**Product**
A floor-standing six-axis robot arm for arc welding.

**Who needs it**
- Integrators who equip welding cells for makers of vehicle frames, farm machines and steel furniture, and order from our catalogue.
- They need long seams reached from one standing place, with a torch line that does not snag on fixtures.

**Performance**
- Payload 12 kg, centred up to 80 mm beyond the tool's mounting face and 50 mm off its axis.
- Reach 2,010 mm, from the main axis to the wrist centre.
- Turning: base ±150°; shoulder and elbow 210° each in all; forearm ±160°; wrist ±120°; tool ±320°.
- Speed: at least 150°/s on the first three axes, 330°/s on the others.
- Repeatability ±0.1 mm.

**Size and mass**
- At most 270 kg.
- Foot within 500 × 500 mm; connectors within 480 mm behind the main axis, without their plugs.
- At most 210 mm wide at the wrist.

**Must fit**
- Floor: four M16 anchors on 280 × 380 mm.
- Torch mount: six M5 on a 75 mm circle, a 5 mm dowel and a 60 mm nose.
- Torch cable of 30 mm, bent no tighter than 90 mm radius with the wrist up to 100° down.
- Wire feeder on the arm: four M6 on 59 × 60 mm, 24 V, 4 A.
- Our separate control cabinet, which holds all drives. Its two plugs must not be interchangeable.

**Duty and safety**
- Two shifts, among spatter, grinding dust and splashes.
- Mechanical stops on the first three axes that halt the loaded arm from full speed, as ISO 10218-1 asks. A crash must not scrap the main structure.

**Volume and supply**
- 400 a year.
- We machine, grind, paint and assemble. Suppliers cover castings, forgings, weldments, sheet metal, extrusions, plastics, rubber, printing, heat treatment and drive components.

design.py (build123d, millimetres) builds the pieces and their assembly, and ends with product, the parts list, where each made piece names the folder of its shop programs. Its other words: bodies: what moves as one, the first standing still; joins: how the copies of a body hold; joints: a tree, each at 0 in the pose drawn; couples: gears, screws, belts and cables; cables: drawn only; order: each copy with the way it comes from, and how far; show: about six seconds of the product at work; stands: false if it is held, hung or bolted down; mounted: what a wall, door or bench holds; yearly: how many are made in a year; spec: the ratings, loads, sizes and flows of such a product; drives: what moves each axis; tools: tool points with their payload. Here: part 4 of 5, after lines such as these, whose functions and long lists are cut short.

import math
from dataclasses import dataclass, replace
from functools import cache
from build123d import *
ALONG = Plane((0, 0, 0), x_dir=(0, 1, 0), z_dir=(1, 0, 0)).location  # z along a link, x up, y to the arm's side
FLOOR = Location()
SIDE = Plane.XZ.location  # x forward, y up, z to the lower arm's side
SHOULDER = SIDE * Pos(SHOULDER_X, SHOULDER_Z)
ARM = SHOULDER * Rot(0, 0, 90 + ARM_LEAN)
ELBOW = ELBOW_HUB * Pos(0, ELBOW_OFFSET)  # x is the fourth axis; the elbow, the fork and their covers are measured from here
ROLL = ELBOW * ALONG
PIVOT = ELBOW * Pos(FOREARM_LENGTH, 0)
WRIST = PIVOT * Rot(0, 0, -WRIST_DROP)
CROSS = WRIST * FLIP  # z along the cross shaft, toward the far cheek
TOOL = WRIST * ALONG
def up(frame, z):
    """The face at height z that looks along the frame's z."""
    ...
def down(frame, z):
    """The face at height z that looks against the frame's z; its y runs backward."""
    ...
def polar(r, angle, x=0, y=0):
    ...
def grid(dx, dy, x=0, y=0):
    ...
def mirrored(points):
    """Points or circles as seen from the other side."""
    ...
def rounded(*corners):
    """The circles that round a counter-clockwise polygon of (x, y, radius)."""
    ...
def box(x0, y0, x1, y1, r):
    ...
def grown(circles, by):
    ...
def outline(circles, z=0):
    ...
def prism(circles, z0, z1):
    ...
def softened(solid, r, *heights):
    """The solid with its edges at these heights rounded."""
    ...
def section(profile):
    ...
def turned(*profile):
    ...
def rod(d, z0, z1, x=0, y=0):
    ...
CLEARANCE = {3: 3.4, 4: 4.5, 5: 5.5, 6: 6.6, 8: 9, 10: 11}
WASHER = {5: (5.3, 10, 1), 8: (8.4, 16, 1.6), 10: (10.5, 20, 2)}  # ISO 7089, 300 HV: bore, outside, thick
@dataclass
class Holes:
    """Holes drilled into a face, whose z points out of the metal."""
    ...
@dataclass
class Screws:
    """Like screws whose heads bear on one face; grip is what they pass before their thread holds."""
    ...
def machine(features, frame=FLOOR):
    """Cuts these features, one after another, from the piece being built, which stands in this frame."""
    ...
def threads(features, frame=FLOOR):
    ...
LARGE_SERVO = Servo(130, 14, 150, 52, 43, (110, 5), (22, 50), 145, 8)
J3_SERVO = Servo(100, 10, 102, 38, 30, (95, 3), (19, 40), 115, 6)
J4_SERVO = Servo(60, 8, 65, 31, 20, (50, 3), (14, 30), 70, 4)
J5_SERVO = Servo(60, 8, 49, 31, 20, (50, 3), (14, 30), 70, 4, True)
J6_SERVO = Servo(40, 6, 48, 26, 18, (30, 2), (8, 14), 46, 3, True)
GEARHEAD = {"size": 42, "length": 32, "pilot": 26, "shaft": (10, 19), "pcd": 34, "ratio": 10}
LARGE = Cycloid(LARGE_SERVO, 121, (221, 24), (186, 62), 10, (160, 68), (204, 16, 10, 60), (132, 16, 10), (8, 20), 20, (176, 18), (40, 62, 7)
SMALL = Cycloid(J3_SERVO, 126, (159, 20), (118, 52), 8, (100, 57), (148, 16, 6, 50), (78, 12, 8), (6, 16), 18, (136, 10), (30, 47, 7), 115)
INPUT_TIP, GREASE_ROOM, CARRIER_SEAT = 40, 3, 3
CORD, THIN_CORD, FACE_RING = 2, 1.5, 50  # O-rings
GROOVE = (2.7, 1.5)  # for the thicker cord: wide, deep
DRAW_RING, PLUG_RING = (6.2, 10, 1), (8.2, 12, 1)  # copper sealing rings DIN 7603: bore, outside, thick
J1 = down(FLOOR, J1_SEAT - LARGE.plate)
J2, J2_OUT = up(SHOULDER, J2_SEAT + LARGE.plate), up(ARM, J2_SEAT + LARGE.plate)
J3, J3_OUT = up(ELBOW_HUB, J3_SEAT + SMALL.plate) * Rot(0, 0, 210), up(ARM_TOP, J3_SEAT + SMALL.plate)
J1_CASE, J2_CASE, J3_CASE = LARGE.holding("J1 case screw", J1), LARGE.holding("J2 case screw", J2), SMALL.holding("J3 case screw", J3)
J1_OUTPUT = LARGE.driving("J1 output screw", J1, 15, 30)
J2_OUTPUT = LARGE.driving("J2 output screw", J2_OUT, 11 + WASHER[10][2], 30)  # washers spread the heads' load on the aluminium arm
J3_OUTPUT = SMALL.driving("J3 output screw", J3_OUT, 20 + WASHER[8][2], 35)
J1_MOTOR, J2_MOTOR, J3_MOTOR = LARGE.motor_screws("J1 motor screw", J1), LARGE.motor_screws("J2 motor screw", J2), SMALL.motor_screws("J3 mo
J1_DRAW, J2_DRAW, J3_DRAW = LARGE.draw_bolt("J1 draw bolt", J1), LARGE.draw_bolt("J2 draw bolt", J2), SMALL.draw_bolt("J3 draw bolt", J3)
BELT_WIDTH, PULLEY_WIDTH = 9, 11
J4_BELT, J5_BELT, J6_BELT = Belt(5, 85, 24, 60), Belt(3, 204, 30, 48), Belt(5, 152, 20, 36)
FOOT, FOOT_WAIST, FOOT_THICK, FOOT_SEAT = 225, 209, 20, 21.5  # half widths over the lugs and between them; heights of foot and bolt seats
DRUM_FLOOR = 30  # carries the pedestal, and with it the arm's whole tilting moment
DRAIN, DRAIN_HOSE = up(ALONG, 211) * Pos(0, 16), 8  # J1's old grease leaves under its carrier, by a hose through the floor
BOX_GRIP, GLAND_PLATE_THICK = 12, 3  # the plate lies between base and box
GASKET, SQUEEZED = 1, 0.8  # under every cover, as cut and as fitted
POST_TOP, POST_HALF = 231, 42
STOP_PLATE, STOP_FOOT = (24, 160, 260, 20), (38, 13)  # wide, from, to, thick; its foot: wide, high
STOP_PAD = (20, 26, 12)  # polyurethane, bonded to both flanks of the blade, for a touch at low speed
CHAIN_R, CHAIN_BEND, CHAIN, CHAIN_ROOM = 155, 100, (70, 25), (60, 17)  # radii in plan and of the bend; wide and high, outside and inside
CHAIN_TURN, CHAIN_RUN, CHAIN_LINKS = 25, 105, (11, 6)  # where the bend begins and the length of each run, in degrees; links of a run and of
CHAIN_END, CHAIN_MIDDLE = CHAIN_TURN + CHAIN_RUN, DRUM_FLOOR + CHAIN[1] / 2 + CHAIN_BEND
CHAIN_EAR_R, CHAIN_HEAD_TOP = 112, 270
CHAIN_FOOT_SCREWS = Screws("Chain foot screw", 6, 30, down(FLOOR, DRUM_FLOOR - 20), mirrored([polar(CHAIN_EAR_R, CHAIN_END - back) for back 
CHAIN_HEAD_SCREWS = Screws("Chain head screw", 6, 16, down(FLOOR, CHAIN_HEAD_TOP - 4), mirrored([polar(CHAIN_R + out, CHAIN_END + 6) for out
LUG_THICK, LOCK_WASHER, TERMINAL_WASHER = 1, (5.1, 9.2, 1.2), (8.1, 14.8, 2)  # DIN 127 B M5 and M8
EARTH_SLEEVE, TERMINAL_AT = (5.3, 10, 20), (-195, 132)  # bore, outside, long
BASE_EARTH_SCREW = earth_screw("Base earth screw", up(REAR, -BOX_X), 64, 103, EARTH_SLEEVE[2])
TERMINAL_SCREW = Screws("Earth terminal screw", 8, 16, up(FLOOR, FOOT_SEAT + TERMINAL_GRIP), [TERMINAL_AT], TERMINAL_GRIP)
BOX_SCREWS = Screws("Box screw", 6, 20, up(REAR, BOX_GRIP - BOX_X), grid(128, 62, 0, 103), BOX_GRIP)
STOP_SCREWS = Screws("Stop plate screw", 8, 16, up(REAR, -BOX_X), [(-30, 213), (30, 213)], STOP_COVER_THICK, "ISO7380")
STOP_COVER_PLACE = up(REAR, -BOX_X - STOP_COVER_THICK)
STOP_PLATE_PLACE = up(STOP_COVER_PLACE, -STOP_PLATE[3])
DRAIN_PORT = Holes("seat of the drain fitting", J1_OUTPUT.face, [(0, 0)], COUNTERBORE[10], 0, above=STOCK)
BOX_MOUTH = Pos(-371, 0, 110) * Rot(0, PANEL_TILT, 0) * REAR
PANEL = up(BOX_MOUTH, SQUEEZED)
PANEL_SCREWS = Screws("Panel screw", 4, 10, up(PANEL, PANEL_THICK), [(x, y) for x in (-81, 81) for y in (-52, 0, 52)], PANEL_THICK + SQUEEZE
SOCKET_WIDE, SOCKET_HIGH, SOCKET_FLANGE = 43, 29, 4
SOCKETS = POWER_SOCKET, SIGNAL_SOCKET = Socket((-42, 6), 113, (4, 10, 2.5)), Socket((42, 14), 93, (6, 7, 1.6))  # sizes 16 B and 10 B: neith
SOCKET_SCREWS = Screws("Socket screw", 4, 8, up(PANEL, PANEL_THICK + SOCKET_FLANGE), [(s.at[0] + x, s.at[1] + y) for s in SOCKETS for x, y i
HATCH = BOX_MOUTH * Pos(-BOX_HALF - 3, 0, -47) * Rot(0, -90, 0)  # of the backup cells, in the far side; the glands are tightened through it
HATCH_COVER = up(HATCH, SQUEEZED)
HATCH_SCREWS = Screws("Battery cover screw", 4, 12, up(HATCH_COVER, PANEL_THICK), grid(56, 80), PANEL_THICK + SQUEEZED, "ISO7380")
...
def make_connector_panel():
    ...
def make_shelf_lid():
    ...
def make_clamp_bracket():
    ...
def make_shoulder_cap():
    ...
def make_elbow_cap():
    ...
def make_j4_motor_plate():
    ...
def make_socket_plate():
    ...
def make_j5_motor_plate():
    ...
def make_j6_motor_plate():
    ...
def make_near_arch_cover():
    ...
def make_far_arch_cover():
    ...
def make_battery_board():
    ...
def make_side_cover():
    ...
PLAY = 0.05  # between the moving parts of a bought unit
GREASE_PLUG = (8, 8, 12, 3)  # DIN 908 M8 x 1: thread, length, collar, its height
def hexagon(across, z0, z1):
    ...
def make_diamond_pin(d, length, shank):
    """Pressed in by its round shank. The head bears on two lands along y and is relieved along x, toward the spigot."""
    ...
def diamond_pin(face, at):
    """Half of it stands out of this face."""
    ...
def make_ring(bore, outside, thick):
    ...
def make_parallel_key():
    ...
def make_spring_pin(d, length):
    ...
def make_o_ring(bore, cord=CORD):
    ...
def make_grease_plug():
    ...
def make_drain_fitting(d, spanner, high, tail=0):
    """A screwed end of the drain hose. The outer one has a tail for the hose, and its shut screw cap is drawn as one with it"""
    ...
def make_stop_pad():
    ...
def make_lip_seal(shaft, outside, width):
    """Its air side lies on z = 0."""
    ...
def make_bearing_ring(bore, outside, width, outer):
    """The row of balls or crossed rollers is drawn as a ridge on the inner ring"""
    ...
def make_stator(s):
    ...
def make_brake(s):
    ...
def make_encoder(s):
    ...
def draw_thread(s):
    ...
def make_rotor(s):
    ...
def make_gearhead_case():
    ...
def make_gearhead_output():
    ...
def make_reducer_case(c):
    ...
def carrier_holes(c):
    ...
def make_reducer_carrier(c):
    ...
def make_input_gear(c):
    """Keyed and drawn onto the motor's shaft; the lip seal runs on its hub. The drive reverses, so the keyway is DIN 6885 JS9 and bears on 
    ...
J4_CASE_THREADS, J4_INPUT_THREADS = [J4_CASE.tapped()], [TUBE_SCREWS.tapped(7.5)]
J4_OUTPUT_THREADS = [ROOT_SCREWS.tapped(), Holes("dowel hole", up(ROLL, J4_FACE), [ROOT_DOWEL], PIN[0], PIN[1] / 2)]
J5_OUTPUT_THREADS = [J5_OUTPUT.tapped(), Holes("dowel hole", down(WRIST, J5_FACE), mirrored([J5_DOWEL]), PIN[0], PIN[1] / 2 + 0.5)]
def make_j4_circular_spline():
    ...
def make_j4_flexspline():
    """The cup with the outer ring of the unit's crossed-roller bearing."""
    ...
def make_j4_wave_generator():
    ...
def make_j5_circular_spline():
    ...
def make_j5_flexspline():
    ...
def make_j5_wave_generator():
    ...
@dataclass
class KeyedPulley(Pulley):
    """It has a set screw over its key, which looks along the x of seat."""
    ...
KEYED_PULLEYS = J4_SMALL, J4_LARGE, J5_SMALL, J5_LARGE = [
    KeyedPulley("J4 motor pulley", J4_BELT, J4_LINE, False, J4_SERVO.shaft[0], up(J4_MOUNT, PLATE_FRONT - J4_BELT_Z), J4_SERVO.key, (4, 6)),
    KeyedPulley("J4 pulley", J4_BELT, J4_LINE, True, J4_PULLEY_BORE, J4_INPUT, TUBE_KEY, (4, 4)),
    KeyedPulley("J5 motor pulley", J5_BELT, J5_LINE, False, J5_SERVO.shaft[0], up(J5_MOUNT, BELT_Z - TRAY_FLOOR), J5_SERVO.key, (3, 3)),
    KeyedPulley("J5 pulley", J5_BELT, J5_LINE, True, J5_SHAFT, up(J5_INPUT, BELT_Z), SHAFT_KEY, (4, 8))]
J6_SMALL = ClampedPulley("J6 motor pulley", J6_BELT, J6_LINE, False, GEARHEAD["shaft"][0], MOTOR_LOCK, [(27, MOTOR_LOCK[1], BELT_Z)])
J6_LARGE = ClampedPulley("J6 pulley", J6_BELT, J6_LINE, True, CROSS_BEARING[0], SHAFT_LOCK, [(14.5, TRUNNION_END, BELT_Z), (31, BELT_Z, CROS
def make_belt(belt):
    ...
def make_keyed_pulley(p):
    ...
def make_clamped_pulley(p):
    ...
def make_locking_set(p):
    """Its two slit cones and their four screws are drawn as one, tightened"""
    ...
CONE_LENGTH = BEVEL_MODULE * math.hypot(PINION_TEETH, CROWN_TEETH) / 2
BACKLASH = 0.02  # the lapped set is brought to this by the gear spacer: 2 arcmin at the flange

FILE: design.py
def bevel_gear(teeth, mate, body, start):
    """Straight bevel teeth about z, their apex at the origin; body closes the half section from the heel round to the toe."""
    pitch, toe = math.atan2(teeth, mate), CONE_LENGTH - BEVEL_FACE
    base = math.asin(math.sin(pitch) * math.cos(math.radians(20)))
    tip, root = pitch + BEVEL_MODULE / CONE_LENGTH, pitch - 1.25 * BEVEL_MODULE / CONE_LENGTH
    involute = lambda a: math.acos(min(1, math.cos(a) / math.cos(base))) / math.sin(base) - math.acos(min(1, math.tan(base) / math.tan(a)))
    half_gap = lambda a: (math.pi / 2 + BACKLASH / BEVEL_MODULE / 2) / teeth - involute(pitch) + involute(a)
    steps = 5 if teeth < mate else 2
    levels = [root + (tip - root) * k / steps for k in range(steps + 1)]
    rim = [(*polar(50 * math.tan(a), start + 360 * k / teeth + s * math.degrees(half_gap(a))), 50) for k in range(teeth) for s in (-1, 1) for a in levels[::s]]
    sides = [Face(Wire.make_polygon([(0, 0, 0), b, a])) for a, b in zip(rim, rim[1:] + rim[:1])]
    corners = [polar(length / math.cos(a - pitch), 90 - math.degrees(a)) for length, a in ((toe, root - 0.01), (toe, tip + 0.004), (CONE_LENGTH, tip + 0.004))]
    return turned(*corners, *body) & Solid(Shell([*sides, Face(Wire.make_polygon(rim))]))


def make_bevel_pinion():
    with BuildPart() as pinion:
        add(bevel_gear(PINION_TEETH, CROWN_TEETH, [(9, 38.6), (9, TRUNNION_FROM - 0.5), (7.25, TRUNNION_FROM - 0.5), (7.25, TRUNNION_FROM), (PINION_BORE / 2, TRUNNION_FROM), (PINION_BORE / 2, 30.4)], 0))
        add(Pos(0, 0, PINION_PIN_Z) * ALONG * rod(PINION_PIN[0], -12, 12), mode=Mode.SUBTRACT)
    return pinion.part


CROWN_HOLES = [CROWN_SCREWS.clear(depth=CROWN_SEAT - CROWN_WEB)]


def make_crown_gear():
    with BuildPart() as crown:
        add(bevel_gear(CROWN_TEETH, PINION_TEETH, [(37.9, 15), (34, 19), (34, CROWN_BACK, 0.5), (J6_BEARING[0] / 2, CROWN_BACK, 0.3), (J6_BEARING[0] / 2, CROWN_SEAT), (INNER_SEAL[0] / 2 + 0.1, CROWN_SEAT),
                                                   (INNER_SEAL[0] / 2 + 0.1, CROWN_WEB), (29.7, CROWN_WEB), (29.7, 12)], 180 / CROWN_TEETH))
        machine(CROWN_HOLES, TOOL)
    return crown.part


# ---------------------------------------------------------------- bought: fittings and the harness's plugs
@cache
def make_conduit_clamp():
    axis = Pos(0, 0, CLAMP_AXIS) * ALONG
    with BuildPart() as clamp:
        add([prism(box(-25, -27, -14, 27, 4), 0, CLAMP_FOOT - 6), prism(box(-16, -17, 16, 17, 2), 0, CLAMP_AXIS - 4)])
        add(prism([(0, s * CLAMP_EARS / 2, 7.5) for s in (-1, 1)], 0, CLAMP_FOOT))
        add(axis * turned((0, -22), (15, -22, 1), (15, -11), (20, -11, 2), (20, 10, 2), (16, 10), (16, 16), (0, 16)))
        add(axis * prism(box(-21, -CLAMP_AXIS, 21, 21, 4), 15, 22))
        add(axis * turned((0, -23), (HARNESS_D / 2 + 3, -23), (HARNESS_D / 2, -17), (HARNESS_D / 2, 17), (HARNESS_D / 2 + 4, 23), (0, 23)), mode=Mode.SUBTRACT)
        machine([clamp_screws("screw", FLOOR, 30).clear()])
    return clamp.part


@cache
def make_cable_gland(g):
    with BuildPart() as gland:
        revolve(section([(0, -GLAND_THREAD), (g.thread / 2, -GLAND_THREAD, 0.7), (g.thread / 2, 0), (g.spanner / 2 - 0.5, 0), (g.spanner / 2 - 0.5, g.high, 4.5), (0, g.high)]), Axis.Z)
        add([hexagon(g.spanner, 0, 7), hexagon(g.spanner, 8, 19)])
        add([rod(g.thread - 7.5, -GLAND_THREAD, g.high - 10), *[rod(d, 0, g.high, x, y) for x, y, d in g.ways]], mode=Mode.SUBTRACT)
    return gland.part


@cache
def make_gland_nut():
    across, thick = GLAND_NUT
    with BuildPart() as nut:
        add(hexagon(across, 0, thick))
        add(rod(TRUNK_GLAND.thread, 0, thick), mode=Mode.SUBTRACT)
    return nut.part


def on_chain(r, run=0, bend=0, out=0):
    """A point of the chain on radius r: so many degrees along a run from the bend, or so many round the bend from its foot, and so far outside the bend's middle line."""
    forward, drop = polar(CHAIN_BEND + out, 90 - bend)
    return *polar(r, CHAIN_TURN + run - math.degrees(forward / r)), CHAIN_MIDDLE - drop


def chain_links(wide, high, top):
    """One run and half the bend, from joint to joint of the links; the top one if so named."""
    run, bend = CHAIN_LINKS
    joints = [(CHAIN_RUN * k / run, 0) for k in range(run, 0, -1)] + [(0, 90 * k / bend) for k in range(bend + 1)]
    return Solid.make_loft([Wire.make_polygon([on_chain(CHAIN_R + across, along, 180 - turn if top else turn, out) for across, out in grid(wide, high)]) for along, turn in joints], ruled=True)


def chain_bracket(r0, r1, z0, z1, start, sweep):
    return Rot(0, 0, CHAIN_END + start) * Solid.revolve(section([(r0, z0), (r1, z0), (r1, z1), (r0, z1)]), sweep, Axis.Z)


CHAIN_THREADS = [CHAIN_FOOT_SCREWS.tapped()]

def make_chain_half(top):
    """The chain is drawn as two stiff halves that meet in the middle of the bend, without its pins, separators and tie combs"""
    inner, outer, roof = CHAIN_R - CHAIN[0] / 2, CHAIN_R + CHAIN[0] / 2, CHAIN_MIDDLE + CHAIN_BEND + CHAIN_ROOM[1] / 2
    with BuildPart() as half:
        add(chain_links(*CHAIN, top))
        add(chain_links(*CHAIN_ROOM, top), mode=Mode.SUBTRACT)
        if top:
            add(chain_bracket(inner + 6, outer - 6, roof + 0.5, CHAIN_HEAD_TOP, -9, 19))
            machine([CHAIN_HEAD_SCREWS.clear(sunk=15)])
        else:
            add(chain_bracket(CHAIN_EAR_R - 8, inner + 2, DRUM_FLOOR, DRUM_FLOOR + 18, -24, 23))
            machine(CHAIN_THREADS)
    return half.part


INSERT_WIDE, INSERT_BACK, INSERT_FACE, PIN_TIPS = 33, -12, 12, 24


def make_socket_housing(s):
    half = SOCKET_WIDE / 2
    with BuildPart() as housing:
        add([prism(s.rectangle(SOCKET_WIDE, 0), SQUEEZED, SOCKET_FLANGE), prism(s.rectangle(SOCKET_WIDE, 20, 4), SQUEEZED, SOCKET_HIGH)])
        lever = [(-24.5, 12, 7), (-10.5, 13, 4), (-1.5, 30, 2.5), (-24.5, 37, 3), (-37.5, 37, 2.5), (-28.5, 27, -6)]
        for end in [Rot(0, 0, turn) * Pos(0, s.long / 2) * ALONG for turn in (0, 180)]:
            add([end * prism(lever, x, x + 2) for x in (-half - 1.9, half - 0.1)])
            add(end * prism([(-0.2, 30, 0.8), (5.5, 38, 0.8)], -half - 1, half + 1))
        add([prism(s.rectangle(INSERT_WIDE, 35), 0, INSERT_FACE), prism(s.rectangle(37, 26), INSERT_FACE, SOCKET_HIGH)], mode=Mode.SUBTRACT)
        machine([Holes("screw holes", up(FLOOR, SOCKET_FLANGE), s.holes, CLEARANCE[4], SOCKET_FLANGE)])
    return housing.part


def make_socket_gasket(s):
    return plate(s.rectangle(SOCKET_WIDE, 0), GASKET, FLOOR, [s.cutout], [Holes("screw holes", up(FLOOR, GASKET), s.holes, CLEARANCE[4], GASKET)])


def make_socket_insert(s):
    across, along, thick = s.pins
    with BuildPart() as insert:
        add(prism(s.rectangle(INSERT_WIDE, 35), INSERT_BACK, INSERT_FACE))
        with BuildSketch(Plane.XY.offset(INSERT_FACE)):
            with GridLocations(28 / across, 6.6, across, along):
                Circle(thick / 2)
        extrude(amount=PIN_TIPS - INSERT_FACE)
    return insert.part


@cache
def make_feeder_socket():
    with BuildPart() as socket:
        revolve(section([(0, -8), (6, -8, 0.6), (6, 11, 0.6), (4.2, 11), (4.2, 4), (0, 4)]), Axis.Z)
        add(hexagon(14, 0, 3.5))
    return socket.part


@cache
def make_earth_lug():
    with BuildPart() as lug:
        add(prism([(0, 0, 5), (7, 0, 2.2)], 0, LUG_THICK))
        add(rod(3.8, 0, 12, 7))
        add(rod(5.3, 0, LUG_THICK), mode=Mode.SUBTRACT)
    return lug.part


BLOCK_THREADS = [HOOD_SCREWS.tapped()]


def make_distribution_block():
    with BuildPart() as block:
        add([prism(BLOCK, SHELF_FLOOR, SHELF_FLOOR + BLOCK_DECK), prism(BLOCK_HEAD, SHELF_FLOOR, SHELF_TOP - 6), prism(box(-235, -50, -199, 50, 6), SHELF_FLOOR, SHELF_FLOOR + BLOCK_FOOT)])
        add([place * prism(grown(HOOD_KEYING, 0.1), -7, 0) for place in HOODS], mode=Mode.SUBTRACT)
        machine([BLOCK_SCREWS.clear(), *BLOCK_THREADS])
    return block.part


@cache
def make_distribution_plug():
    long, wide, high = HOOD
    with BuildPart() as plug:
        add([prism(box(-long / 2, -wide / 2, long / 2, wide / 2, 4), 0, high), prism(HOOD_KEYING, -6.5, 0)])
        machine([Holes("screw holes", up(FLOOR, high), [(s * HOOD_SCREW_PITCH / 2, 0) for s in (-1, 1)], CLEARANCE[3], high)])
    return plug.part


def make_lead_clamp():
    """Its bush lines the slot in the bearing plate. Its two halves and their rubber liner are drawn as one"""
    (long, wide, high), bush = LEAD_CLAMP, PLATE_REAR - PLATE_FRONT
    with BuildPart() as clamp:
        add([prism(box(-long / 2, -wide / 2, long / 2, wide / 2, 4), 0, high), prism(grown(LEAD_WAY, -0.5), bush, 0)])
        add([rod(WRIST_LEAD_D, bush, high, s * LEAD_PITCH / 2) for s in (-1, 1)], mode=Mode.SUBTRACT)
        machine([LEAD_CLAMP_SCREWS.clear(start=GUARD_ARM_THICK)], LEAD_CLAMP_PLACE)
    return clamp.part


FEEDER_PLUG, FEEDER_PLUG_Z = 8, 142


def make_plug_block():
    """Its boot grips the arm harness and fills the notch of the side cover. The keyed plugs of the leads are drawn in their sockets"""
    x0, y0, x1, y1, z0, z1 = JUNCTION
    square, long = JUNCTION_PLUG

    def boot(z, face):
        inset = NOTCH_DRAFT * (z - SIDE_BOX_TOP + 1) / (SIDE_COVER_TOP - SIDE_BOX_TOP + 6) + PLAY
        half, end, corner = NOTCH_WIDE / 2 - inset, NOTCH_END - inset, NOTCH_CORNER - inset
        return outline(rounded((-half, face, 1), (half, face, 1), (half, end, corner), (-half, end, corner)), z)
    with BuildPart() as block:
        add(HARNESS_ENTRY * Solid.make_loft([boot(SIDE_BOX_TOP, BOOT_FACE), boot(SIDE_COVER_TOP, BOOT_FACE + 1)]))
        add([HARNESS_ENTRY * prism(box(-11, NOTCH_END - 6, 11, 30, 2), SIDE_BOX_TOP + 2, z1 - 4), prism(box(x0, -45, x0 + 16, y0 + 10, 2), z0, z1 - 3)])
        add(softened(prism(box(x0, y0, x1, y1, 4), z0, z1), 3, z1))
        add(prism(box(180, 20, 220, 52, 5), z0, z0 + JUNCTION_SCREWS.grip))
        with Locations([(u, y0, z) for u, z in WRIST_PLUGS + J3_PLUGS]):
            Box(square, 2 * long, square)
        with Locations((x1, 0, J4_PLUG)):
            Box(2 * long, square, square)
        with Locations([(x0, y * 0.9, FEEDER_PLUG_Z) for y, _ in FEEDER_SOCKETS]):
            Box(2 * FEEDER_PLUG, FEEDER_PLUG, FEEDER_PLUG)
        machine([JUNCTION_SCREWS.clear()], ELBOW)
    return block.part


def make_lead_bush():
    with BuildPart() as bush:
        add([prism(LEAD_WAY, -LEAD_BUSH, 0), prism(grown(LEAD_WAY, 1.5), 0, 0.8)])
        add([rod(WRIST_LEAD_D, -LEAD_BUSH, 1, s * LEAD_PITCH / 2) for s in (-1, 1)], mode=Mode.SUBTRACT)
    return bush.part


def make_outlet_bush(*cables):
    """It fills its outlet up to the lid's gasket."""
    long, high = OUTLET_TO - OUTLET_FROM, SHELF_TOP - HARNESS_EXIT[1]
    with BuildPart() as bush:
        with BuildSketch():
            Circle(OUTLET_D / 2)
            Rectangle(OUTLET_D, high, align=(Align.CENTER, Align.MIN))
        extrude(amount=long)
        add(Pos(0, 0, long / 2) * Rot(-90, 0, 0) * prism(rib_of_bush(), 0, high))
        add([rod(d, 0, long, x, y) for x, y, d in cables], mode=Mode.SUBTRACT)
    return bush.part


# ---------------------------------------------------------------- places of the bought pieces
def motor_place(frame, c):
    return up(frame, c.motor_z)


def seal_place(frame, c):
    return up(frame, c.motor_z + c.servo.pilot[1] + 1)


def face_ring_place(frame, c):
    return up(frame, c.carrier[1] - GROOVE[1] / 2)


def spots(holes):
    return [holes.face * Pos(x, y, -holes.sink[1]) for x, y in holes.points]


def seats(*screws):
    """Where these screws enter their threads."""
    return [place for s in screws for place in spots(s.tapped())]


J1_SERVO_PLACE, J2_SERVO_PLACE, J3_SERVO_PLACE = motor_place(J1, LARGE), motor_place(J2, LARGE), motor_place(J3, SMALL)
FEEDERS = [down(ROLL, REAR_PLATE_Z) * Pos(x, y) for x, y in FEEDER_SOCKETS]
EARTH_SEATS = seats(EARTH_SCREW, ARM_EARTH_SCREW, BASE_EARTH_SCREW)
EARTH_LUGS = [up(seat, sleeve) * Rot(0, 0, turn) for seat, sleeve, turn in zip(EARTH_SEATS, (0, 0, EARTH_SLEEVE[2]), (0, 180, -90))]
TERMINAL = up(FLOOR, FOOT_SEAT) * Pos(*TERMINAL_AT)
STOP_PIN_PLACE, J2_POST_PLACE, POSTS = down(FLOOR, PIN_TOP) * Pos(PIN_X, 0), up(SHOULDER, J2_POST_SEAT) * Pos(*J2_POST_AT), spots(POST_SOCKETS)
STOP_PADS = [STOP_PLATE_PLACE * Pos(s * STOP_PLATE[0] / 2, POST_TOP + 2 + STOP_PAD[1] / 2, STOP_PLATE[3] / 2) * Rot(0, 90 * s, 0) for s in (-1, 1)]
CRUSH_CUP_PLACE = STOP_LUG_PLACE * Pos(CUP_R, CUP_SEAT, CUP_Z) * Rot(-90, 0, 0)
MAIN_AXES = (J1, LARGE), (J2, LARGE), (J3, SMALL)
GREASE_PORTS = [place for ports in [*[c.grease_ports(frame) for frame, c in MAIN_AXES], *GREASE_OUTLETS, *WRIST_PORTS] for place in spots(ports)]
CROSS_BEARINGS = [up(CROSS, TRUNNION_FROM), up(CROSS, TRUNNION_END - CROSS_BEARING[2])]
PINION_PIN_PLACE = up(CROSS, PINION_PIN_Z) * ALONG * Pos(0, 0, -PINION_PIN[1] / 2)

if __name__ == "__main__":
    assembly = Compound(children=[
        FLOOR * make_base(),  # Base-1
        FLOOR * make_connector_box(),  # Connector box-1
        *BOX_SCREWS.placed(),  # Box screw
        GLAND_PLATE_PLACE * make_gland_plate(),  # Gland plate-1
        *[place * make_cable_gland(TRUNK_GLAND) for place in GLANDS],  # Cable gland
        *[down(place, -GLAND_PLATE_THICK) * make_gland_nut() for place in GLANDS],  # Gland nut
        FLOOR * make_chain_half(False),  # Lower chain run-1
        FLOOR * make_chain_half(True),  # Upper chain run-1
        *CHAIN_FOOT_SCREWS.placed(),  # Chain foot screw
        *CHAIN_HEAD_SCREWS.placed(),  # Chain head screw
        *[place * make_earth_lug() for place in EARTH_LUGS],  # Earth lug
        *[up(place, LUG_THICK) * make_ring(*LOCK_WASHER) for place in EARTH_LUGS],  # Lock washer
        *ARM_EARTH_SCREW.placed(),  # Arm earth screw
        *EARTH_SCREW.placed(),  # Earth screw
        EARTH_SEATS[2] * make_ring(*EARTH_SLEEVE),  # Earth sleeve-1
        *BASE_EARTH_SCREW.placed(),  # Base earth screw
        TERMINAL * make_ring(*WASHER[8]),  # Earth terminal washer-1
        up(TERMINAL, WASHER[8][2]) * make_ring(*TERMINAL_WASHER),  # Terminal lock washer-1
        *TERMINAL_SCREW.placed(),  # Earth terminal screw
        BOX_GASKET_PLACE * make_box_gasket(),  # Box gasket-1
        BOX_MOUTH * make_panel_gasket(),  # Panel gasket-1
        PANEL * make_connector_panel(),  # Connector panel-1
        *PANEL_SCREWS.placed(),  # Panel screw
        POWER_SOCKET.place * make_socket_gasket(POWER_SOCKET),  # Power socket gasket-1
        POWER_SOCKET.place * make_socket_housing(POWER_SOCKET),  # Power socket housing-1
        POWER_SOCKET.place * make_socket_insert(POWER_SOCKET),  # Power socket insert-1
        SIGNAL_SOCKET.place * make_socket_gasket(SIGNAL_SOCKET),  # Socket gasket-1
        SIGNAL_SOCKET.place * make_socket_housing(SIGNAL_SOCKET),  # Socket housing-1
        SIGNAL_SOCKET.place * make_socket_insert(SIGNAL_SOCKET),  # Socket insert-1
        *SOCKET_SCREWS.placed(),  # Socket screw
        HATCH * make_battery_gasket(),  # Battery gasket-1
        HATCH_COVER * make_battery_cover(),  # Battery cover-1
        *HATCH_SCREWS.placed(),  # Battery cover screw
        *[down(HATCH_COVER, 0) * Pos(*p) * make_ring(3.2, 6, BOARD_SPACER) for p in BOARD_HOLES],  # Board spacer
        BOARD * make_battery_board(),  # Battery board-1
        *BOARD_SCREWS.placed(),  # Board screw
        STOP_PLATE_PLACE * make_stop_plate(),  # Stop plate-1
        STOP_COVER_PLACE * make_stop_cover(),  # Stop cover-1
        *STOP_SCREWS.placed(),  # Stop plate screw
        *[place * make_stop_pad() for place in STOP_PADS],  # Stop pad
        DRAIN_PORT.face * make_drain_fitting(8, 13, 18),  # Drain fitting-1
        DRAIN * make_drain_fitting(12, 15, 9, 16),  # Drain outlet-1
        J1 * make_reducer_case(LARGE),  # J1 reducer case-1
        J1 * make_reducer_carrier(LARGE),  # J1 reducer carrier-1
        J1 * make_input_gear(LARGE),  # J1 input gear-1
        up(J1, -LARGE.pilot / 2) * make_o_ring(LARGE.body[0] - 2 * GROOVE[1]),  # J1 pilot O-ring-1
        seal_place(J1, LARGE) * make_lip_seal(*LARGE.seal),  # J1 input seal-1
        LARGE.dowel_place(J1) * make_diamond_pin(*LARGE.dowel, LARGE.dowel_deep),  # J1 dowel-1
        *J1_CASE.placed(),  # J1 case screw
        *J1_OUTPUT.placed(),  # J1 output screw
        J1_SERVO_PLACE * make_stator(LARGE_SERVO),  # J1 motor stator-1
        J1_SERVO_PLACE * make_brake(LARGE_SERVO),  # J1 motor brake-1
        J1_SERVO_PLACE * make_encoder(LARGE_SERVO),  # J1 motor encoder-1
        J1_SERVO_PLACE * make_rotor(LARGE_SERVO),  # J1 motor rotor-1
        *J1_MOTOR.placed(),  # J1 motor screw
        *J1_DRAW.placed(),  # J1 draw bolt
        FLOOR * make_turntable(),  # Turntable-1
        *[frame * make_large_motor_flange() for frame in (J1, J2)],  # Large motor flange
        *[up(place, PLUG_RING[2]) * make_grease_plug() for place in GREASE_PORTS],  # Grease plug
        *[place * make_ring(*PLUG_RING) for place in GREASE_PORTS],  # Plug ring
        *[up(frame, INPUT_TIP) * make_ring(*DRAW_RING) for frame, _ in MAIN_AXES],  # Draw bolt ring
        *[face_ring_place(frame, c) * make_o_ring(FACE_RING) for frame, c in MAIN_AXES],  # Carrier O-ring
        STOP_PIN_PLACE * make_stop_pin(),  # Stop pin-1
        LID_GASKET_PLACE * make_lid_gasket(),  # Lid gasket-1
        LID_PLACE * make_shelf_lid(),  # Shelf lid-1
        *LID_SCREWS.placed(),  # Lid screw
        FLOOR * make_distribution_block(),  # Distribution block-1
        *BLOCK_SCREWS.placed(),  # Block screw
        *[place * make_distribution_plug() for place in HOODS],  # Distribution plug
        *HOOD_SCREWS.placed(),  # Plug screw
        SIDE * Pos(*HARNESS_EXIT, OUTLET_FROM) * make_outlet_bush((0, 0, HARNESS_D)),  # Harness bush-1
        SIDE * Pos(*HARNESS_EXIT, -OUTLET_TO) * make_outlet_bush(*MOTOR_LEADS),  # Motor lead bush-1
        BRACKET_PLACE * make_clamp_bracket(),  # Clamp bracket-1
        *BRACKET_SCREWS.placed(),  # Bracket screw
        *[place * make_conduit_clamp() for place in (RIM_CLAMP, LOW_CLAMP, TOP_CLAMP)],  # Conduit clamp
        *RIM_CLAMP_SCREWS.placed(),  # Rim clamp screw
        *[place * make_stop_post() for place in POSTS],  # Stop post
        *[up(place, POST_LENGTH - BUFFER[2]) * make_ring(BUFFER[0] - STRETCH, *BUFFER[1:]) for place in POSTS],  # Buffer
        J2_POST_PLACE * make_j2_stop_post(),  # J2 stop post-1
        up(J2_POST_PLACE, J2_BUFFER_SEAT - J2_POST_SEAT) * make_ring(J2_POST[0] - STRETCH, *J2_BUFFER),  # J2 buffer-1
        CRUSH_CUP_PLACE * make_crush_cup(),  # Crush cup-1
        J2 * make_reducer_case(LARGE),  # J2 reducer case-1
        J2_OUT * make_reducer_carrier(LARGE),  # J2 reducer carrier-1
        J2 * make_input_gear(LARGE),  # J2 input gear-1
        up(J2, -LARGE.pilot / 2) * make_o_ring(LARGE.body[0] - 2 * GROOVE[1]),  # J2 pilot O-ring-1
        seal_place(J2, LARGE) * make_lip_seal(*LARGE.seal),  # J2 input seal-1
        LARGE.dowel_place(J2_OUT) * make_diamond_pin(*LARGE.dowel, LARGE.dowel_deep),  # J2 dowel-1
        *J2_CASE.placed(),  # J2 case screw
        *J2_OUTPUT.placed(),  # J2 output screw
        *J2_OUTPUT.washers(),  # J2 output washer
        J2_SERVO_PLACE * make_stator(LARGE_SERVO),  # J2 motor stator-1
        J2_SERVO_PLACE * make_brake(LARGE_SERVO),  # J2 motor brake-1
        J2_SERVO_PLACE * make_encoder(LARGE_SERVO),  # J2 motor encoder-1
        J2_SERVO_PLACE * make_rotor(LARGE_SERVO),  # J2 motor rotor-1
        *J2_MOTOR.placed(),  # J2 motor screw
        *J2_DRAW.placed(),  # J2 draw bolt
        ARM * make_lower_arm(),  # Lower arm-1
        LOW_CAP_PLACE * make_shoulder_cap(),  # Shoulder cap-1
        *LOW_CAP_SCREWS.placed(),  # Shoulder cap screw
        TOP_CAP_PLACE * make_elbow_cap(),  # Elbow cap-1
        *TOP_CAP_SCREWS.placed(),  # Elbow cap screw
        *LOW_CLAMP_SCREWS.placed(),  # Lower clamp screw
        *TOP_CLAMP_SCREWS.placed(),  # Upper clamp screw
        J3 * make_reducer_case(SMALL),  # J3 reducer case-1
        J3_OUT * make_reducer_carrier(SMALL),  # J3 reducer carrier-1
        J3 * make_input_gear(SMALL),  # J3 input gear-1
        up(J3, -SMALL.pilot / 2) * make_o_ring(SMALL.body[0] - 2 * GROOVE[1]),  # J3 pilot O-ring-1
        seal_place(J3, SMALL) * make_lip_seal(*SMALL.seal),  # J3 input seal-1
        SMALL.dowel_place(J3_OUT) * make_diamond_pin(*SMALL.dowel, SMALL.dowel_deep),  # J3 dowel-1
        *J3_CASE.placed(),  # J3 case screw
        *J3_OUTPUT.placed(),  # J3 output screw
        *J3_OUTPUT.washers(),  # J3 output washer
        J3_SERVO_PLACE * make_stator(J3_SERVO),  # J3 motor stator-1
        J3_SERVO_PLACE * make_brake(J3_SERVO),  # J3 motor brake-1
        J3_SERVO_PLACE * make_encoder(J3_SERVO),  # J3 motor encoder-1
        J3_SERVO_PLACE * make_rotor(J3_SERVO),  # J3 motor rotor-1
        *J3_MOTOR.placed(),  # J3 motor screw
        *J3_DRAW.placed(),  # J3 draw bolt
        J3 * make_small_motor_flange(),  # Small motor flange-1
        ELBOW * make_elbow_housing(),  # Elbow housing-1
        J3_GLAND_PLACE * make_cable_gland(J3_GLAND),  # Elbow gland-1
        LEAD_BUSH_PLACE * make_lead_bush(),  # Lead bush-1
        LEAD_CLAMP_PLACE * make_lead_clamp(),  # Lead clamp-1
        *LEAD_CLAMP_SCREWS.placed(),  # Lead clamp screw
        ROLL * make_j4_circular_spline(),  # J4 circular spline-1
        ROLL * make_j4_flexspline(),  # J4 flexspline-1
        ROLL * make_j4_wave_generator(),  # J4 wave generator-1
        *J4_CASE.placed(),  # J4 case screw
        ROLL * make_drive_tube(),  # Drive tube-1
        *TUBE_SCREWS.placed(),  # Drive tube screw
        ROLL * make_guard_tube(),  # Guard tube-1
        ROLL * make_j4_bearing_plate(),  # J4 bearing plate-1
        *BEARING_PLATE_SCREWS.placed(),  # Bearing plate screw
        J4_MOUNT * make_j4_motor_plate(),  # J4 motor plate-1
        *J4_PLATE_SCREWS.placed(),  # J4 plate screw
        up(ROLL, PLATE_REAR) * make_bearing_ring(*J4_BEARING, True),  # J4 bearing outer ring-1
        up(ROLL, PLATE_REAR) * make_bearing_ring(*J4_BEARING, False),  # J4 bearing inner ring-1
        J4_MOUNT * make_stator(J4_SERVO),  # J4 motor stator-1
        J4_MOUNT * make_brake(J4_SERVO),  # J4 motor brake-1
        J4_MOUNT * make_encoder(J4_SERVO),  # J4 motor encoder-1
        J4_MOUNT * make_rotor(J4_SERVO),  # J4 motor rotor-1
        *J4_MOTOR.placed(),  # J4 motor screw
        J4_SMALL.place * make_keyed_pulley(J4_SMALL),  # J4 motor pulley-1
        *J4_SMALL.set_screw.placed(),  # J4 motor pulley screw
        J4_LARGE.place * make_keyed_pulley(J4_LARGE),  # J4 pulley-1
        *J4_LARGE.set_screw.placed(),  # J4 pulley screw
        J4_LINE * make_belt(J4_BELT),  # J4 belt-1
        PLATE_GASKET_PLACE * make_socket_plate_gasket(),  # Socket plate gasket-1
        REAR_PLATE_PLACE * make_socket_plate(),  # Socket plate-1
        *LOBE_SCREWS.placed(),  # Socket plate screw
        *[place * make_feeder_socket() for place in FEEDERS],  # Feeder socket
        REAR_GASKET_PLACE * make_rear_cover_gasket(),  # Rear cover gasket-1
        ROLL * make_rear_cover(),  # Rear cover-1
        *REAR_SCREWS.placed(),  # Rear cover screw
        ROLL * make_guide_sleeve(),  # Guide sleeve-1
        *SLEEVE_SCREWS.placed(),  # Sleeve screw
        ELBOW * make_plug_block(),  # Plug block-1
        *JUNCTION_SCREWS.placed(),  # Plug block screw
        SIDE_GASKET_PLACE * make_side_gasket(),  # Side gasket-1
        ELBOW * make_side_cover(),  # Side cover-1
        *COVER_SCREWS.placed(),  # Side cover screw
        ROLL * make_forearm_tube(),  # Forearm tube-1
        diamond_pin(up(ROLL, J4_FACE), ROOT_DOWEL),  # Forearm dowel-1
        diamond_pin(down(ROLL, TUBE_END), *mirrored([FORK_DOWEL])),  # Forearm dowel-2

        *ROOT_SCREWS.placed(),  # Forearm screw
        ELBOW * make_fork(),  # Fork-1
        *FORK_SCREWS.placed(),  # Fork screw
        ROLL * make_fork_bush(),  # Fork bush-1
        ROLL * make_torch_tube(),  # Torch tube-1
        J5_MOUNT * make_j5_motor_plate(),  # J5 motor plate-1
        *J5_PLATE_SCREWS.placed(),  # J5 plate screw
        J5_MOTOR_PLACE * make_stator(J5_SERVO),  # J5 motor stator-1
        J5_MOTOR_PLACE * make_brake(J5_SERVO),  # J5 motor brake-1
        J5_MOTOR_PLACE * make_encoder(J5_SERVO),  # J5 motor encoder-1
        J5_MOTOR_PLACE * make_rotor(J5_SERVO),  # J5 motor rotor-1
        *J5_MOTOR.placed(),  # J5 motor screw
        *[J5_MOTOR_PLACE * Pos(*p) * make_ring(*J5_SPACER) for p in J5_MOTOR.points],  # J5 motor spacer
        J5_SMALL.place * make_keyed_pulley(J5_SMALL),  # J5 motor pulley-1
        *J5_SMALL.set_screw.placed(),  # J5 motor pulley screw
        J5_LARGE.place * make_keyed_pulley(J5_LARGE),  # J5 pulley-1
        *J5_LARGE.set_screw.placed(),  # J5 pulley screw
        J5_LINE * make_belt(J5_BELT),  # J5 belt-1
        PIVOT * make_j5_circular_spline(),  # J5 circular spline-1
        WRIST * make_j5_flexspline(),  # J5 flexspline-1
        J5_INPUT * make_j5_wave_generator(),  # J5 wave generator-1
        *J5_CASE.placed(),  # J5 case screw
        *J5_OUTPUT.placed(),  # J5 output screw
        *J5_OUTPUT.washers(),  # J5 output washer
        diamond_pin(up(WRIST, J5_FACE), J5_DOWEL),  # J5 dowel-1
        J6_MOUNT * make_j6_motor_plate(),  # J6 motor plate-1
        *J6_PLATE_SCREWS.placed(),  # J6 plate screw
        J6_MOUNT * make_gearhead_case(),  # J6 gearhead case-1
        J6_MOUNT * make_gearhead_output(),  # J6 gearhead output-1
        J6_MOTOR_PLACE * make_stator(J6_SERVO),  # J6 motor stator-1
        J6_MOTOR_PLACE * make_brake(J6_SERVO),  # J6 motor brake-1
        J6_MOTOR_PLACE * make_encoder(J6_SERVO),  # J6 motor encoder-1
        J6_MOTOR_PLACE * make_rotor(J6_SERVO),  # J6 motor rotor-1
        *J6_MOTOR.placed(),  # J6 motor screw
        J6_SMALL.place * make_clamped_pulley(J6_SMALL),  # J6 motor pulley-1
        J6_SMALL.lock_place * make_locking_set(J6_SMALL),  # J6 motor pulley lock-1
        J6_LARGE.place * make_clamped_pulley(J6_LARGE),  # J6 pulley-1
        J6_LARGE.lock_place * make_locking_set(J6_LARGE),  # J6 pulley lock-1
        J6_LINE * make_belt(J6_BELT),  # J6 belt-1
        *[place * make_arch_gasket() for place in ARCH_GASKET_PLACES],  # Arch gasket
        *[up(c.cap, -GROOVE[1] / 2) * make_o_ring(PORT_D) for c in (NEAR, FAR)],  # Cap O-ring
        up(NEAR.frame, FORK_HALF) * make_near_arch_cover(),  # Near arch cover-1
        *NEAR.screws.placed(),  # Near cover screw
        NEAR.cap * make_near_cap(),  # Near cap-1
        *NEAR.rim_screws.placed(),  # Near rim screw
        *NEAR.cap_screw.placed(),  # Near cap screw
        up(FAR.frame, FORK_HALF) * make_far_arch_cover(),  # Far arch cover-1
        *FAR.screws.placed(),  # Far cover screw
        FAR.cap * make_far_cap(),  # Far cap-1
        *FAR.rim_screws.placed(),  # Far rim screw
        *FAR.cap_screw.placed(),  # Far cap screw
        TOOL * make_wrist_body(),  # Wrist body-1
        TOOL * make_cable_bell(),  # Cable bell-1
        up(TOOL, BELL_END - INNER_SEAL[2]) * make_lip_seal(*INNER_SEAL),  # J6 inner seal-1
        up(TOOL, WRIST_FRONT + (CLAMP_GAP - NOSE_STEP[1]) / 2) * make_o_ring(NOSE_RING_SEAL, THIN_CORD),  # Nose O-ring-1
        up(CROSS, WRIST_HALF - TRUNNION_STEP[1] / 2) * make_o_ring(TRUNNION_SEAL, THIN_CORD),  # Trunnion O-ring-1
        CROSS * make_trunnion(),  # Trunnion-1
        *TRUNNION_SCREWS.placed(),  # Trunnion screw
        up(CROSS, FAR_BEARING_Z) * make_bearing_ring(*FAR_BEARING, True),  # Far bearing outer ring-1
        up(CROSS, FAR_BEARING_Z) * make_bearing_ring(*FAR_BEARING, False),  # Far bearing inner ring-1
        *[place * make_bearing_ring(*CROSS_BEARING, True) for place in CROSS_BEARINGS],  # Shaft bearing outer ring
        *[place * make_bearing_ring(*CROSS_BEARING, False) for place in CROSS_BEARINGS],  # Shaft bearing inner ring
        CROSS * make_cross_shaft(),  # Cross shaft-1
        TUBE_KEY_SEAT * make_parallel_key(),  # Shaft key-1
        CROSS * make_bevel_pinion(),  # Bevel pinion-1
        PINION_PIN_PLACE * make_spring_pin(*PINION_PIN),  # Pinion pin-1
        TOOL * make_crown_gear(),  # Crown gear-1
        *CROWN_SCREWS.placed(),  # Crown gear screw
        TOOL * make_gear_spacer(),  # Gear spacer-1
        up(TOOL, J6_BEARING_Z) * make_bearing_ring(*J6_BEARING, True),  # J6 bearing outer ring-1
        up(TOOL, J6_BEARING_Z) * make_bearing_ring(*J6_BEARING, False),  # J6 bearing inner ring-1
        TOOL * make_nose_ring(),  # Nose ring-1
        *NOSE_SCREWS.placed(),  # Nose ring screw
        down(TOOL, NOSE_END) * make_lip_seal(*J6_SEAL),  # J6 seal-1
        TOOL * make_tool_flange(),  # Tool flange-1
    ])

# ---------------------------------------------------------------- the product
RED, CHARCOAL, BLACK = "#c8262e paint", "#3d3d3f paint", "black plastic"
IRON, CAST_ALLOY, ALLOY, SHEET, STEEL, ACETAL, NITRILE = "ductile iron", "aluminium A356", "aluminium 6061-T6", "steel DC01", "alloy steel 42CrMo4", "acetal (POM)", "rubber NBR"
MADE = {
    "Base": (IRON, CHARCOAL), "Connector box": (CAST_ALLOY, CHARCOAL), "Connector panel": (SHEET, CHARCOAL), "Battery board": ("FR4", "green plastic"), "Stop plate": ("structural steel S355", "blackened steel"),
    "Turntable": (IRON, RED), "Large motor flange": (ALLOY, CHARCOAL), "Stop pin": (STEEL, "blackened steel"), "Shelf lid": (SHEET, RED), "Clamp bracket": (SHEET, CHARCOAL),
    "Lower arm": (CAST_ALLOY, RED), "Shoulder cap": (SHEET, RED), "Elbow cap": (SHEET, RED),
    "Elbow housing": (CAST_ALLOY, RED), "Small motor flange": (ALLOY, CHARCOAL), "Drive tube": (ALLOY, "aluminium"), "J4 motor plate": (SHEET, "zinc steel"), "Socket plate": (SHEET, RED), "Rear cover": (ALLOY, RED),
    "Guide sleeve": (ALLOY, "black anodised aluminium"), "Side cover": ("PC-ABS", "#3d3d3f plastic"),
    "Forearm tube": (CAST_ALLOY, RED), "Fork": (CAST_ALLOY, RED), "J5 motor plate": (SHEET, "zinc steel"), "J6 motor plate": (SHEET, "zinc steel"),
    "Near arch cover": (ALLOY, RED), "Far arch cover": (ALLOY, RED), "Near cap": (ALLOY, CHARCOAL), "Far cap": (ALLOY, CHARCOAL),
    "Wrist body": (CAST_ALLOY, CHARCOAL), "Battery cover": (SHEET, CHARCOAL), "Trunnion": (STEEL, "steel"), "Cross shaft": (STEEL, "steel"), "Gear spacer": (ALLOY, "aluminium"), "Nose ring": (ALLOY, CHARCOAL),
    "Tool flange": (STEEL, "blackened steel"), "Stop post": (STEEL, "blackened steel"), "Gland plate": (SHEET, CHARCOAL),
    **{f"{name} gasket": (NITRILE, "black rubber") for name in ("Box", "Panel", "Battery", "Lid", "Side", "Socket plate", "Rear cover", "Arch")},
    "J2 stop post": (STEEL, "blackened steel"), "J4 bearing plate": (ALLOY, "aluminium"), "Guard tube": ("PA12", "white plastic"), "Torch tube": (ALLOY, "aluminium"),
    "Stop cover": (SHEET, CHARCOAL), "Crush cup": (ALLOY, RED), "Fork bush": (ACETAL, BLACK), "Cable bell": (ALLOY, "black anodised aluminium")}
# Cap screws are of class 12.9, the others 10.9 and set screws 45H. All but the earth screws, which have lock washers, carry a locking patch that is not drawn
SCREWS = {s.name: s for s in [*[v for v in list(globals().values()) if isinstance(v, Screws)], *[p.set_screw for p in KEYED_PULLEYS], *[s for c in (NEAR, FAR) for s in (c.screws, c.rim_screws, c.cap_screw)]]}


def bought(what, grams, material="steel", finish="steel", **more):
    return {"bought": what, "material": material, "finish": finish, "grams": grams, **more}


def male(d, pitch, length):
    return [{"male": True, "d": d, "pitch": pitch, "from": [0, 0, 0], "to": [0, 0, -length]}]


def servo_pieces(axis, s, rating, grams):
    what = f"AC servo motor {rating}, with thermal protector, 24 V spring brake and 23-bit absolute encoder"
    return {f"{axis} motor stator": bought(what, 0.55 * grams, "steel", CHARCOAL), f"{axis} motor brake": bought(what, 0.17 * grams, "steel", CHARCOAL),
            f"{axis} motor encoder": bought(what, 0.04 * grams, "aluminium", CHARCOAL), f"{axis} motor rotor": bought(what, 0.24 * grams, threads=threads([draw_thread(s)] * s.large))}


def cycloid_pieces(axis, c, size, grams):
    what, pilot = f"two-stage cycloidal reducer, size {size}, {c.ratio} to 1, with main bearings and output seal", c.body[0] - 2 * GROOVE[1]
    return {f"{axis} reducer case": bought(what, 0.39 * grams, "steel", CHARCOAL), f"{axis} reducer carrier": bought(what, 0.58 * grams, threads=threads(carrier_holes(c))), f"{axis} input gear": bought(what, 0.03 * grams),
            f"{axis} input seal": seal_piece(c.seal), f"{axis} pilot O-ring": {"bought": f"ORING {pilot:g}x{CORD}"}, f"{axis} dowel": diamond_piece(c.dowel)}


def diamond_piece(size):
    return bought("diamond locating pin %d x %d, shank p6, hardened and ground" % size, round(0.005 * size[0] ** 2 * size[1], 1))


def seal_piece(size):
    return bought("rotary shaft seal %d x %d x %d, type A, FKM" % size, 0.45 * size[1], "rubber", "black rubber")


def bearing_pieces(name, what, grams):
    return {f"{name} outer ring": bought(what, 0.55 * grams), f"{name} inner ring": bought(what, 0.45 * grams)}


def pulley_pieces(p):
    what, grams = f"timing pulley HTD {p.belt.pitch}M, {p.belt.large if p.large else p.belt.small} teeth, {BELT_WIDTH} mm belt", round(0.27 * ((p.radius - 1) ** 2 - p.bore ** 2 / 4))
    if isinstance(p, KeyedPulley):
        return {p.name: bought(f"{what}, bore {p.bore} with keyway", grams, threads=threads([p.hole], p.place))}
    return {p.name: bought(f"{what}, zero-play grooves, bore {p.lock[0]} H8", grams - 15),
            p.name + " lock": bought(f"keyless cone locking set {p.bore} x {p.lock[0]} x {LOCK_LONG}, self-centring, {1.5 * p.bore:g} N m", p.lock[0] + 2)}


def belt_pieces(axis, belt, small, large, build="high-power compound"):
    length = belt.teeth * belt.pitch
    return {**pulley_pieces(small), **pulley_pieces(large), f"{axis} belt": bought(f"timing belt HTD {belt.pitch}M, {BELT_WIDTH} wide, endless, {length} long, {belt.teeth} teeth, {build}", round(0.007 * length * belt.pitch), "rubber", "black rubber", flexible=True)}


def socket_pieces(name, size, insert, grams):
    what = f"heavy-duty connector, size {size} B, bulkhead housing with two levers and male {insert}"
    return {f"{name} housing": bought(what, 0.62 * grams, "aluminium", CHARCOAL), f"{name} insert": bought(what, 0.38 * grams, "PC", "dark grey plastic"),
            f"{name} gasket": bought(f"flange gasket for a size {size} B bulkhead housing, NBR", 2, "rubber", "black rubber")}


def gland_piece(g, kind, cables):
    """Body, seal and dome nut are drawn as one"""
    return bought(f"{kind} M{g.thread} x 1.5, {cables}, nylon", round(0.033 * g.thread ** 2), "PA6", "light grey plastic", threads=male(g.thread, 1.5, GLAND_THREAD))


def sleeve_piece(post, outside, long):
    return bought(f"polyurethane tube, 90 Shore A, bore {post - STRETCH}, outside {outside}, cut to {long}", round(0.00094 * long * (outside ** 2 - post ** 2)), "TPU", BLACK)


J4_UNIT = f"strain wave reducer, large-bore hollow unit, bore {J4_BORE}, {J4_RATIO} to 1, 54 N m, with crossed roller bearing for 680 N m of tilt"
J5_UNIT = f"strain wave reducer, flat unit 25, {J5_RATIO} to 1, 27 N m, with crossed roller bearing"
J6_RATING = f"100 W, 0.32 N m, 6000 rpm, on a precision planetary gearbox {GEARHEAD['ratio']} to 1, 3 arcmin"
J6_UNIT = servo_pieces("J6", J6_SERVO, J6_RATING, 650)
ENERGY_CHAIN = f"rotary energy chain, inside {CHAIN_ROOM[0]} x {CHAIN_ROOM[1]}, bend radius {CHAIN_BEND}, on a {2 * CHAIN_R} circle, self-supporting, with separators and end brackets with tie combs"
BEVELS = f"bevel gear, module {BEVEL_MODULE}, %d teeth, case-hardened and lapped"
BOUGHT = {
    **{name: {"bought": f"{s.standard} M{s.m}x{s.length}", "finish": "blackened steel"} for name, s in SCREWS.items()},
    **servo_pieces("J1", LARGE_SERVO, "3 kW, 14.3 N m, 4000 rpm", 14000), **cycloid_pieces("J1", LARGE, 125, 14000),
    **servo_pieces("J2", LARGE_SERVO, "3 kW, 14.3 N m, 4000 rpm", 14000), **cycloid_pieces("J2", LARGE, 125, 14000),
    **servo_pieces("J3", J3_SERVO, "1.2 kW, 4 N m, 5000 rpm", 5600), **cycloid_pieces("J3", SMALL, 42, 6300),
    **servo_pieces("J4", J4_SERVO, "400 W, 1.27 N m, 6000 rpm", 1700), **belt_pieces("J4", J4_BELT, J4_SMALL, J4_LARGE),
    **servo_pieces("J5", J5_SERVO, "200 W, 0.64 N m, 6000 rpm", 1300), **belt_pieces("J5", J5_BELT, J5_SMALL, J5_LARGE),
    **J6_UNIT, **belt_pieces("J6", J6_BELT, J6_SMALL, J6_LARGE, "polyurethane with steel cord"),
    "J6 gearhead case": bought(J6_UNIT["J6 motor rotor"]["bought"], 200, threads=threads([J6_MOTOR.tapped()], J6_MOUNT)), "J6 gearhead output": bought(J6_UNIT["J6 motor rotor"]["bought"], 90),
    "J4 circular spline": bought(J4_UNIT, 1900, threads=threads(J4_CASE_THREADS, ROLL)), "J4 flexspline": bought(J4_UNIT, 1400, threads=threads(J4_OUTPUT_THREADS, ROLL)),
    "J4 wave generator": bought(J4_UNIT, 700, threads=threads(J4_INPUT_THREADS, ROLL)),
    "J5 circular spline": bought(J5_UNIT, 430), "J5 flexspline": bought(J5_UNIT, 300, threads=threads(J5_OUTPUT_THREADS, WRIST)), "J5 wave generator": bought(J5_UNIT, 130),
    **bearing_pieces("J4 bearing", "thin section bearing %g x %g x %g, radial, sealed" % J4_BEARING, 65), **bearing_pieces("Far bearing", "thin section bearing 60 x 78 x 10, radial, sealed, C3", 105),
    **bearing_pieces("Shaft bearing", "sealed ball bearing 6901, 12 x 24 x 6, C3", 11), **bearing_pieces("J6 bearing", "crossed roller bearing 60 x 90 x 13", 300),
    "Bevel pinion": bought(BEVELS % PINION_TEETH, 24), "Crown gear": bought(BEVELS % CROWN_TEETH, 340), "Pinion pin": bought("slotted spring pin ISO 8752 %d x %d, heavy duty" % PINION_PIN, 0.6, "spring steel"),
    "J6 seal": seal_piece(J6_SEAL), "J6 inner seal": {**seal_piece(INNER_SEAL), "grams": 4},
    **{name: diamond_piece(PIN) for name in ("Forearm dowel", "J5 dowel")}, "Carrier O-ring": {"bought": f"ORING {FACE_RING}x{CORD}"}, "Cap O-ring": {"bought": f"ORING {PORT_D}x{CORD}"},
    "Nose O-ring": {"bought": f"ORING {NOSE_RING_SEAL}x{THIN_CORD}"}, "Trunnion O-ring": {"bought": f"ORING {TRUNNION_SEAL}x{THIN_CORD}"},
    **{s.name.replace("screw", "washer"): {"bought": f"ISO7089 M{s.m}", "finish": "blackened steel"} for s in (J2_OUTPUT, J3_OUTPUT, J5_OUTPUT)},
    "J5 motor spacer": bought("round spacer M4, bore %g, outside %g, %g long, steel" % J5_SPACER, 3.4, finish="zinc steel"),
    "Drain fitting": bought(f"straight push-in fitting M8 x 1 for {DRAIN_HOSE} mm hose, with sealing ring", 14, "brass", "nickel", threads=male(8, 1, GREASE_PLUG[1])),
    "Drain outlet": bought(f"grease drain fitting M12 x 1 with a tail for {DRAIN_HOSE} mm hose and a screw cap", 20, "brass", "blackened steel", threads=male(12, 1, GREASE_PLUG[1])),
    "Grease plug": bought("screw plug DIN 908 M8 x 1", 5, threads=male(8, 1, GREASE_PLUG[1])),
    "Plug ring": bought("flat sealing ring DIN 7603 8 x 12 x 1, copper, for M8", 0.5, "copper", "copper"), "Draw bolt ring": bought("flat sealing ring DIN 7603 6 x 10 x 1, copper, for M6", 0.4, "copper", "copper"),
    "Buffer": sleeve_piece(*BUFFER), "J2 buffer": sleeve_piece(J2_POST[0], *J2_BUFFER), "Stop pad": bought("polyurethane pad, 90 Shore A, %d x %d x %d" % STOP_PAD, 7, "TPU", BLACK),
    "Shaft key": bought(f"square-ended parallel key DIN6885 B {TUBE_KEY[0]} x {TUBE_KEY[0]} x {KEY_LENGTH}, steel C45", 1.26),
    "Cable gland": gland_piece(TRUNK_GLAND, "cable gland", "cable 9 to 17 mm, IP68"), "Elbow gland": gland_piece(J3_GLAND, "split cable gland", "with a two-hole seal for 8 and 6 mm, IP66"),
    "Gland nut": bought(f"locknut M{TRUNK_GLAND.thread} x 1.5 for a cable gland, nylon", 3, "PA6", "light grey plastic", threads=[{"male": False, "d": TRUNK_GLAND.thread, "pitch": 1.5, "from": [0, 0, 0], "to": [0, 0, GLAND_NUT[1]]}]),
    "Lower chain run": bought(ENERGY_CHAIN, 330, "PA6-GF30", BLACK, threads=threads(CHAIN_THREADS)), "Upper chain run": bought(ENERGY_CHAIN, 330, "PA6-GF30", BLACK),
    "Earth sleeve": bought("round spacer M5, bore %g, outside %g, %g long, brass" % EARTH_SLEEVE, 9.6, "brass", "tin"), "Earth terminal washer": {"bought": "ISO7089 M8", "finish": "zinc steel"},
    "Terminal lock washer": bought("spring lock washer M8, DIN 127 B, %g x %g x %g" % TERMINAL_WASHER, 1.8, "spring steel", "zinc steel"),
    "Lock washer": bought("spring lock washer M5, DIN 127 B, %g x %g x %g" % LOCK_WASHER, 0.4, "spring steel", "zinc steel"),
    "Harness bush": bought(f"split rubber cable bush for a {OUTLET_D} mm notch, with a rib, one way", 15, "rubber", "black rubber"), "Motor lead bush": bought(f"split rubber cable bush for a {OUTLET_D} mm notch, with a rib, four ways", 16, "rubber", "black rubber"),
    "Conduit clamp": bought("conduit holder with swivel insert for a 20 mm harness", 80, "PA6", "#2c2c2e plastic"),
    **socket_pieces("Power socket", 16, "40-pole crimp insert, 500 V, 16 A a pole", 270), **socket_pieces("Socket", 10, "42-pole crimp insert, 250 V, 10 A a pole", 190),
    "Feeder socket": bought("circular connector M12 A, 5 pins, panel, screw-in, 60 V, 4 A", 14, "brass", "nickel", threads=male(12, 1, 8)),
    "Earth lug": bought("ring terminal M5 for 2.5 mm2, angled", 2, "copper", "tin"), "Board spacer": bought("round spacer M3 x 5, bore 3.2, outside 6, nylon", 0.1, "PA6", "white plastic"),
    "Distribution block": bought("potted harness distribution block with two keyed sockets, aluminium case", 280, "aluminium", "aluminium", threads=threads(BLOCK_THREADS)),
    "Distribution plug": bought("keyed mixed-contact plug with side entry, 40 A power pins and screened signal pins", 70, "PA6", BLACK),
    "Lead clamp": bought(f"split twin cable clamp with rubber liner and oval bush, for 2 x {WRIST_LEAD_D} mm", 14, "PA6", BLACK),
    "Plug block": bought("harness plug block with keyed sockets and a moulded boot", 250, "PA6", BLACK),
    "Lead bush": bought(f"split oval rubber cable bush for a 16 x 28 slot, gripping 2 x {WRIST_LEAD_D} mm", 5, "rubber", "black rubber")}


def one(*names):
    return [name if name[-1].isdigit() and "-" in name else name + "-1" for name in names]


def every(*screws):
    return [copy for s in screws for copy in s.copies]


def numbered(name, *numbers):
    return [f"{name}-{k}" for k in numbers]


def motor(axis):
    return one(f"{axis} motor stator", f"{axis} motor brake", f"{axis} motor encoder")


def reducer_side(axis, *screws):
    """What stands with a main axis's motor."""
    k = int(axis[1])
    return motor(axis) + one(f"{axis} reducer case", f"{axis} input seal", f"{axis} pilot O-ring") + plugs(2 * k - 1, 2 * k) + every(*screws)


def carrier_side(axis, screws):
    return one(f"{axis} reducer carrier", f"{axis} dowel", f"Carrier O-ring-{axis[1]}") + screws.copies


def washers_of(screws):
    return [copy.replace("screw", "washer") for copy in screws.copies]


def plugs(*numbers):
    return numbered("Grease plug", *numbers) + numbered("Plug ring", *numbers)


def with_screw(pulley):
    return one(pulley.name) + pulley.set_screw.copies


def with_lock(pulley):
    return one(pulley.name, pulley.name + " lock")


BODIES = {
    "base": one("Base"),
    "turntable": one("Turntable", "Large motor flange-1", "Large motor flange-2", "Stop pin", "Shelf lid", "Lid gasket", "Distribution block", "Upper chain run", "Distribution plug-1", "Distribution plug-2", "Clamp bracket", "Conduit clamp-1",
                     "J2 stop post", "J2 buffer", "Crush cup", "Harness bush", "Motor lead bush")
    + reducer_side("J1", J1_CASE, J1_MOTOR) + reducer_side("J2", J2_CASE, J2_MOTOR) + every(LID_SCREWS, BLOCK_SCREWS, CHAIN_HEAD_SCREWS, HOOD_SCREWS, BRACKET_SCREWS, RIM_CLAMP_SCREWS),
    "lower arm": one("Lower arm", "Shoulder cap", "Elbow cap", "Conduit clamp-2", "Conduit clamp-3", "Earth lug-2", "Lock washer-2") + carrier_side("J2", J2_OUTPUT) + carrier_side("J3", J3_OUTPUT)
    + washers_of(J2_OUTPUT) + washers_of(J3_OUTPUT) + plugs(7, 8) + every(LOW_CAP_SCREWS, TOP_CAP_SCREWS, LOW_CLAMP_SCREWS, TOP_CLAMP_SCREWS, ARM_EARTH_SCREW),
    "elbow": one("Elbow housing", "Small motor flange", "Stop post-1", "Stop post-2", "Buffer-1", "Buffer-2", "Elbow gland", "Lead clamp", "Guard tube", "Torch tube", "J4 circular spline", "J4 bearing plate", "J4 motor plate", "J4 bearing outer ring", "J4 belt",
                 "Socket plate gasket", "Socket plate", "Rear cover gasket", "Rear cover", "Guide sleeve", "Plug block", "Side gasket", "Side cover")
    + numbered("Feeder socket", 1, 2, 3) + reducer_side("J3", J3_CASE, J3_MOTOR) + motor("J4")
    + every(J4_CASE, J4_MOTOR, J4_PLATE_SCREWS, BEARING_PLATE_SCREWS, LEAD_CLAMP_SCREWS, LOBE_SCREWS, REAR_SCREWS, SLEEVE_SCREWS, JUNCTION_SCREWS, COVER_SCREWS),
    "forearm": one("Forearm tube", "Fork", "J4 flexspline", "Fork bush", "Lead bush", "J5 motor plate", "J6 motor plate", "J6 gearhead case", "J5 circular spline", "J5 belt", "J6 belt", "Far bearing outer ring",
                   "Near arch cover", "Far arch cover", "Near cap", "Far cap") + motor("J5") + motor("J6") + numbered("J5 motor spacer", 1, 2, 3, 4)
    + [copy for name in ("Forearm dowel", "Arch gasket", "Cap O-ring") for copy in numbered(name, 1, 2)]
    + every(ROOT_SCREWS, FORK_SCREWS, J5_MOTOR, J6_MOTOR, J5_PLATE_SCREWS, J6_PLATE_SCREWS, J5_CASE, *[s for c in (NEAR, FAR) for s in (c.screws, c.rim_screws, c.cap_screw)]),
    "wrist": one("Wrist body", "J5 flexspline", "J5 dowel", "Trunnion", "Trunnion O-ring", "Far bearing inner ring", "J6 bearing outer ring", "Nose ring", "Nose O-ring", "J6 seal", "Cable bell", "J6 inner seal")
    + numbered("Shaft bearing outer ring", 1, 2) + washers_of(J5_OUTPUT) + plugs(9, 10) + every(J5_OUTPUT, TRUNNION_SCREWS, NOSE_SCREWS),
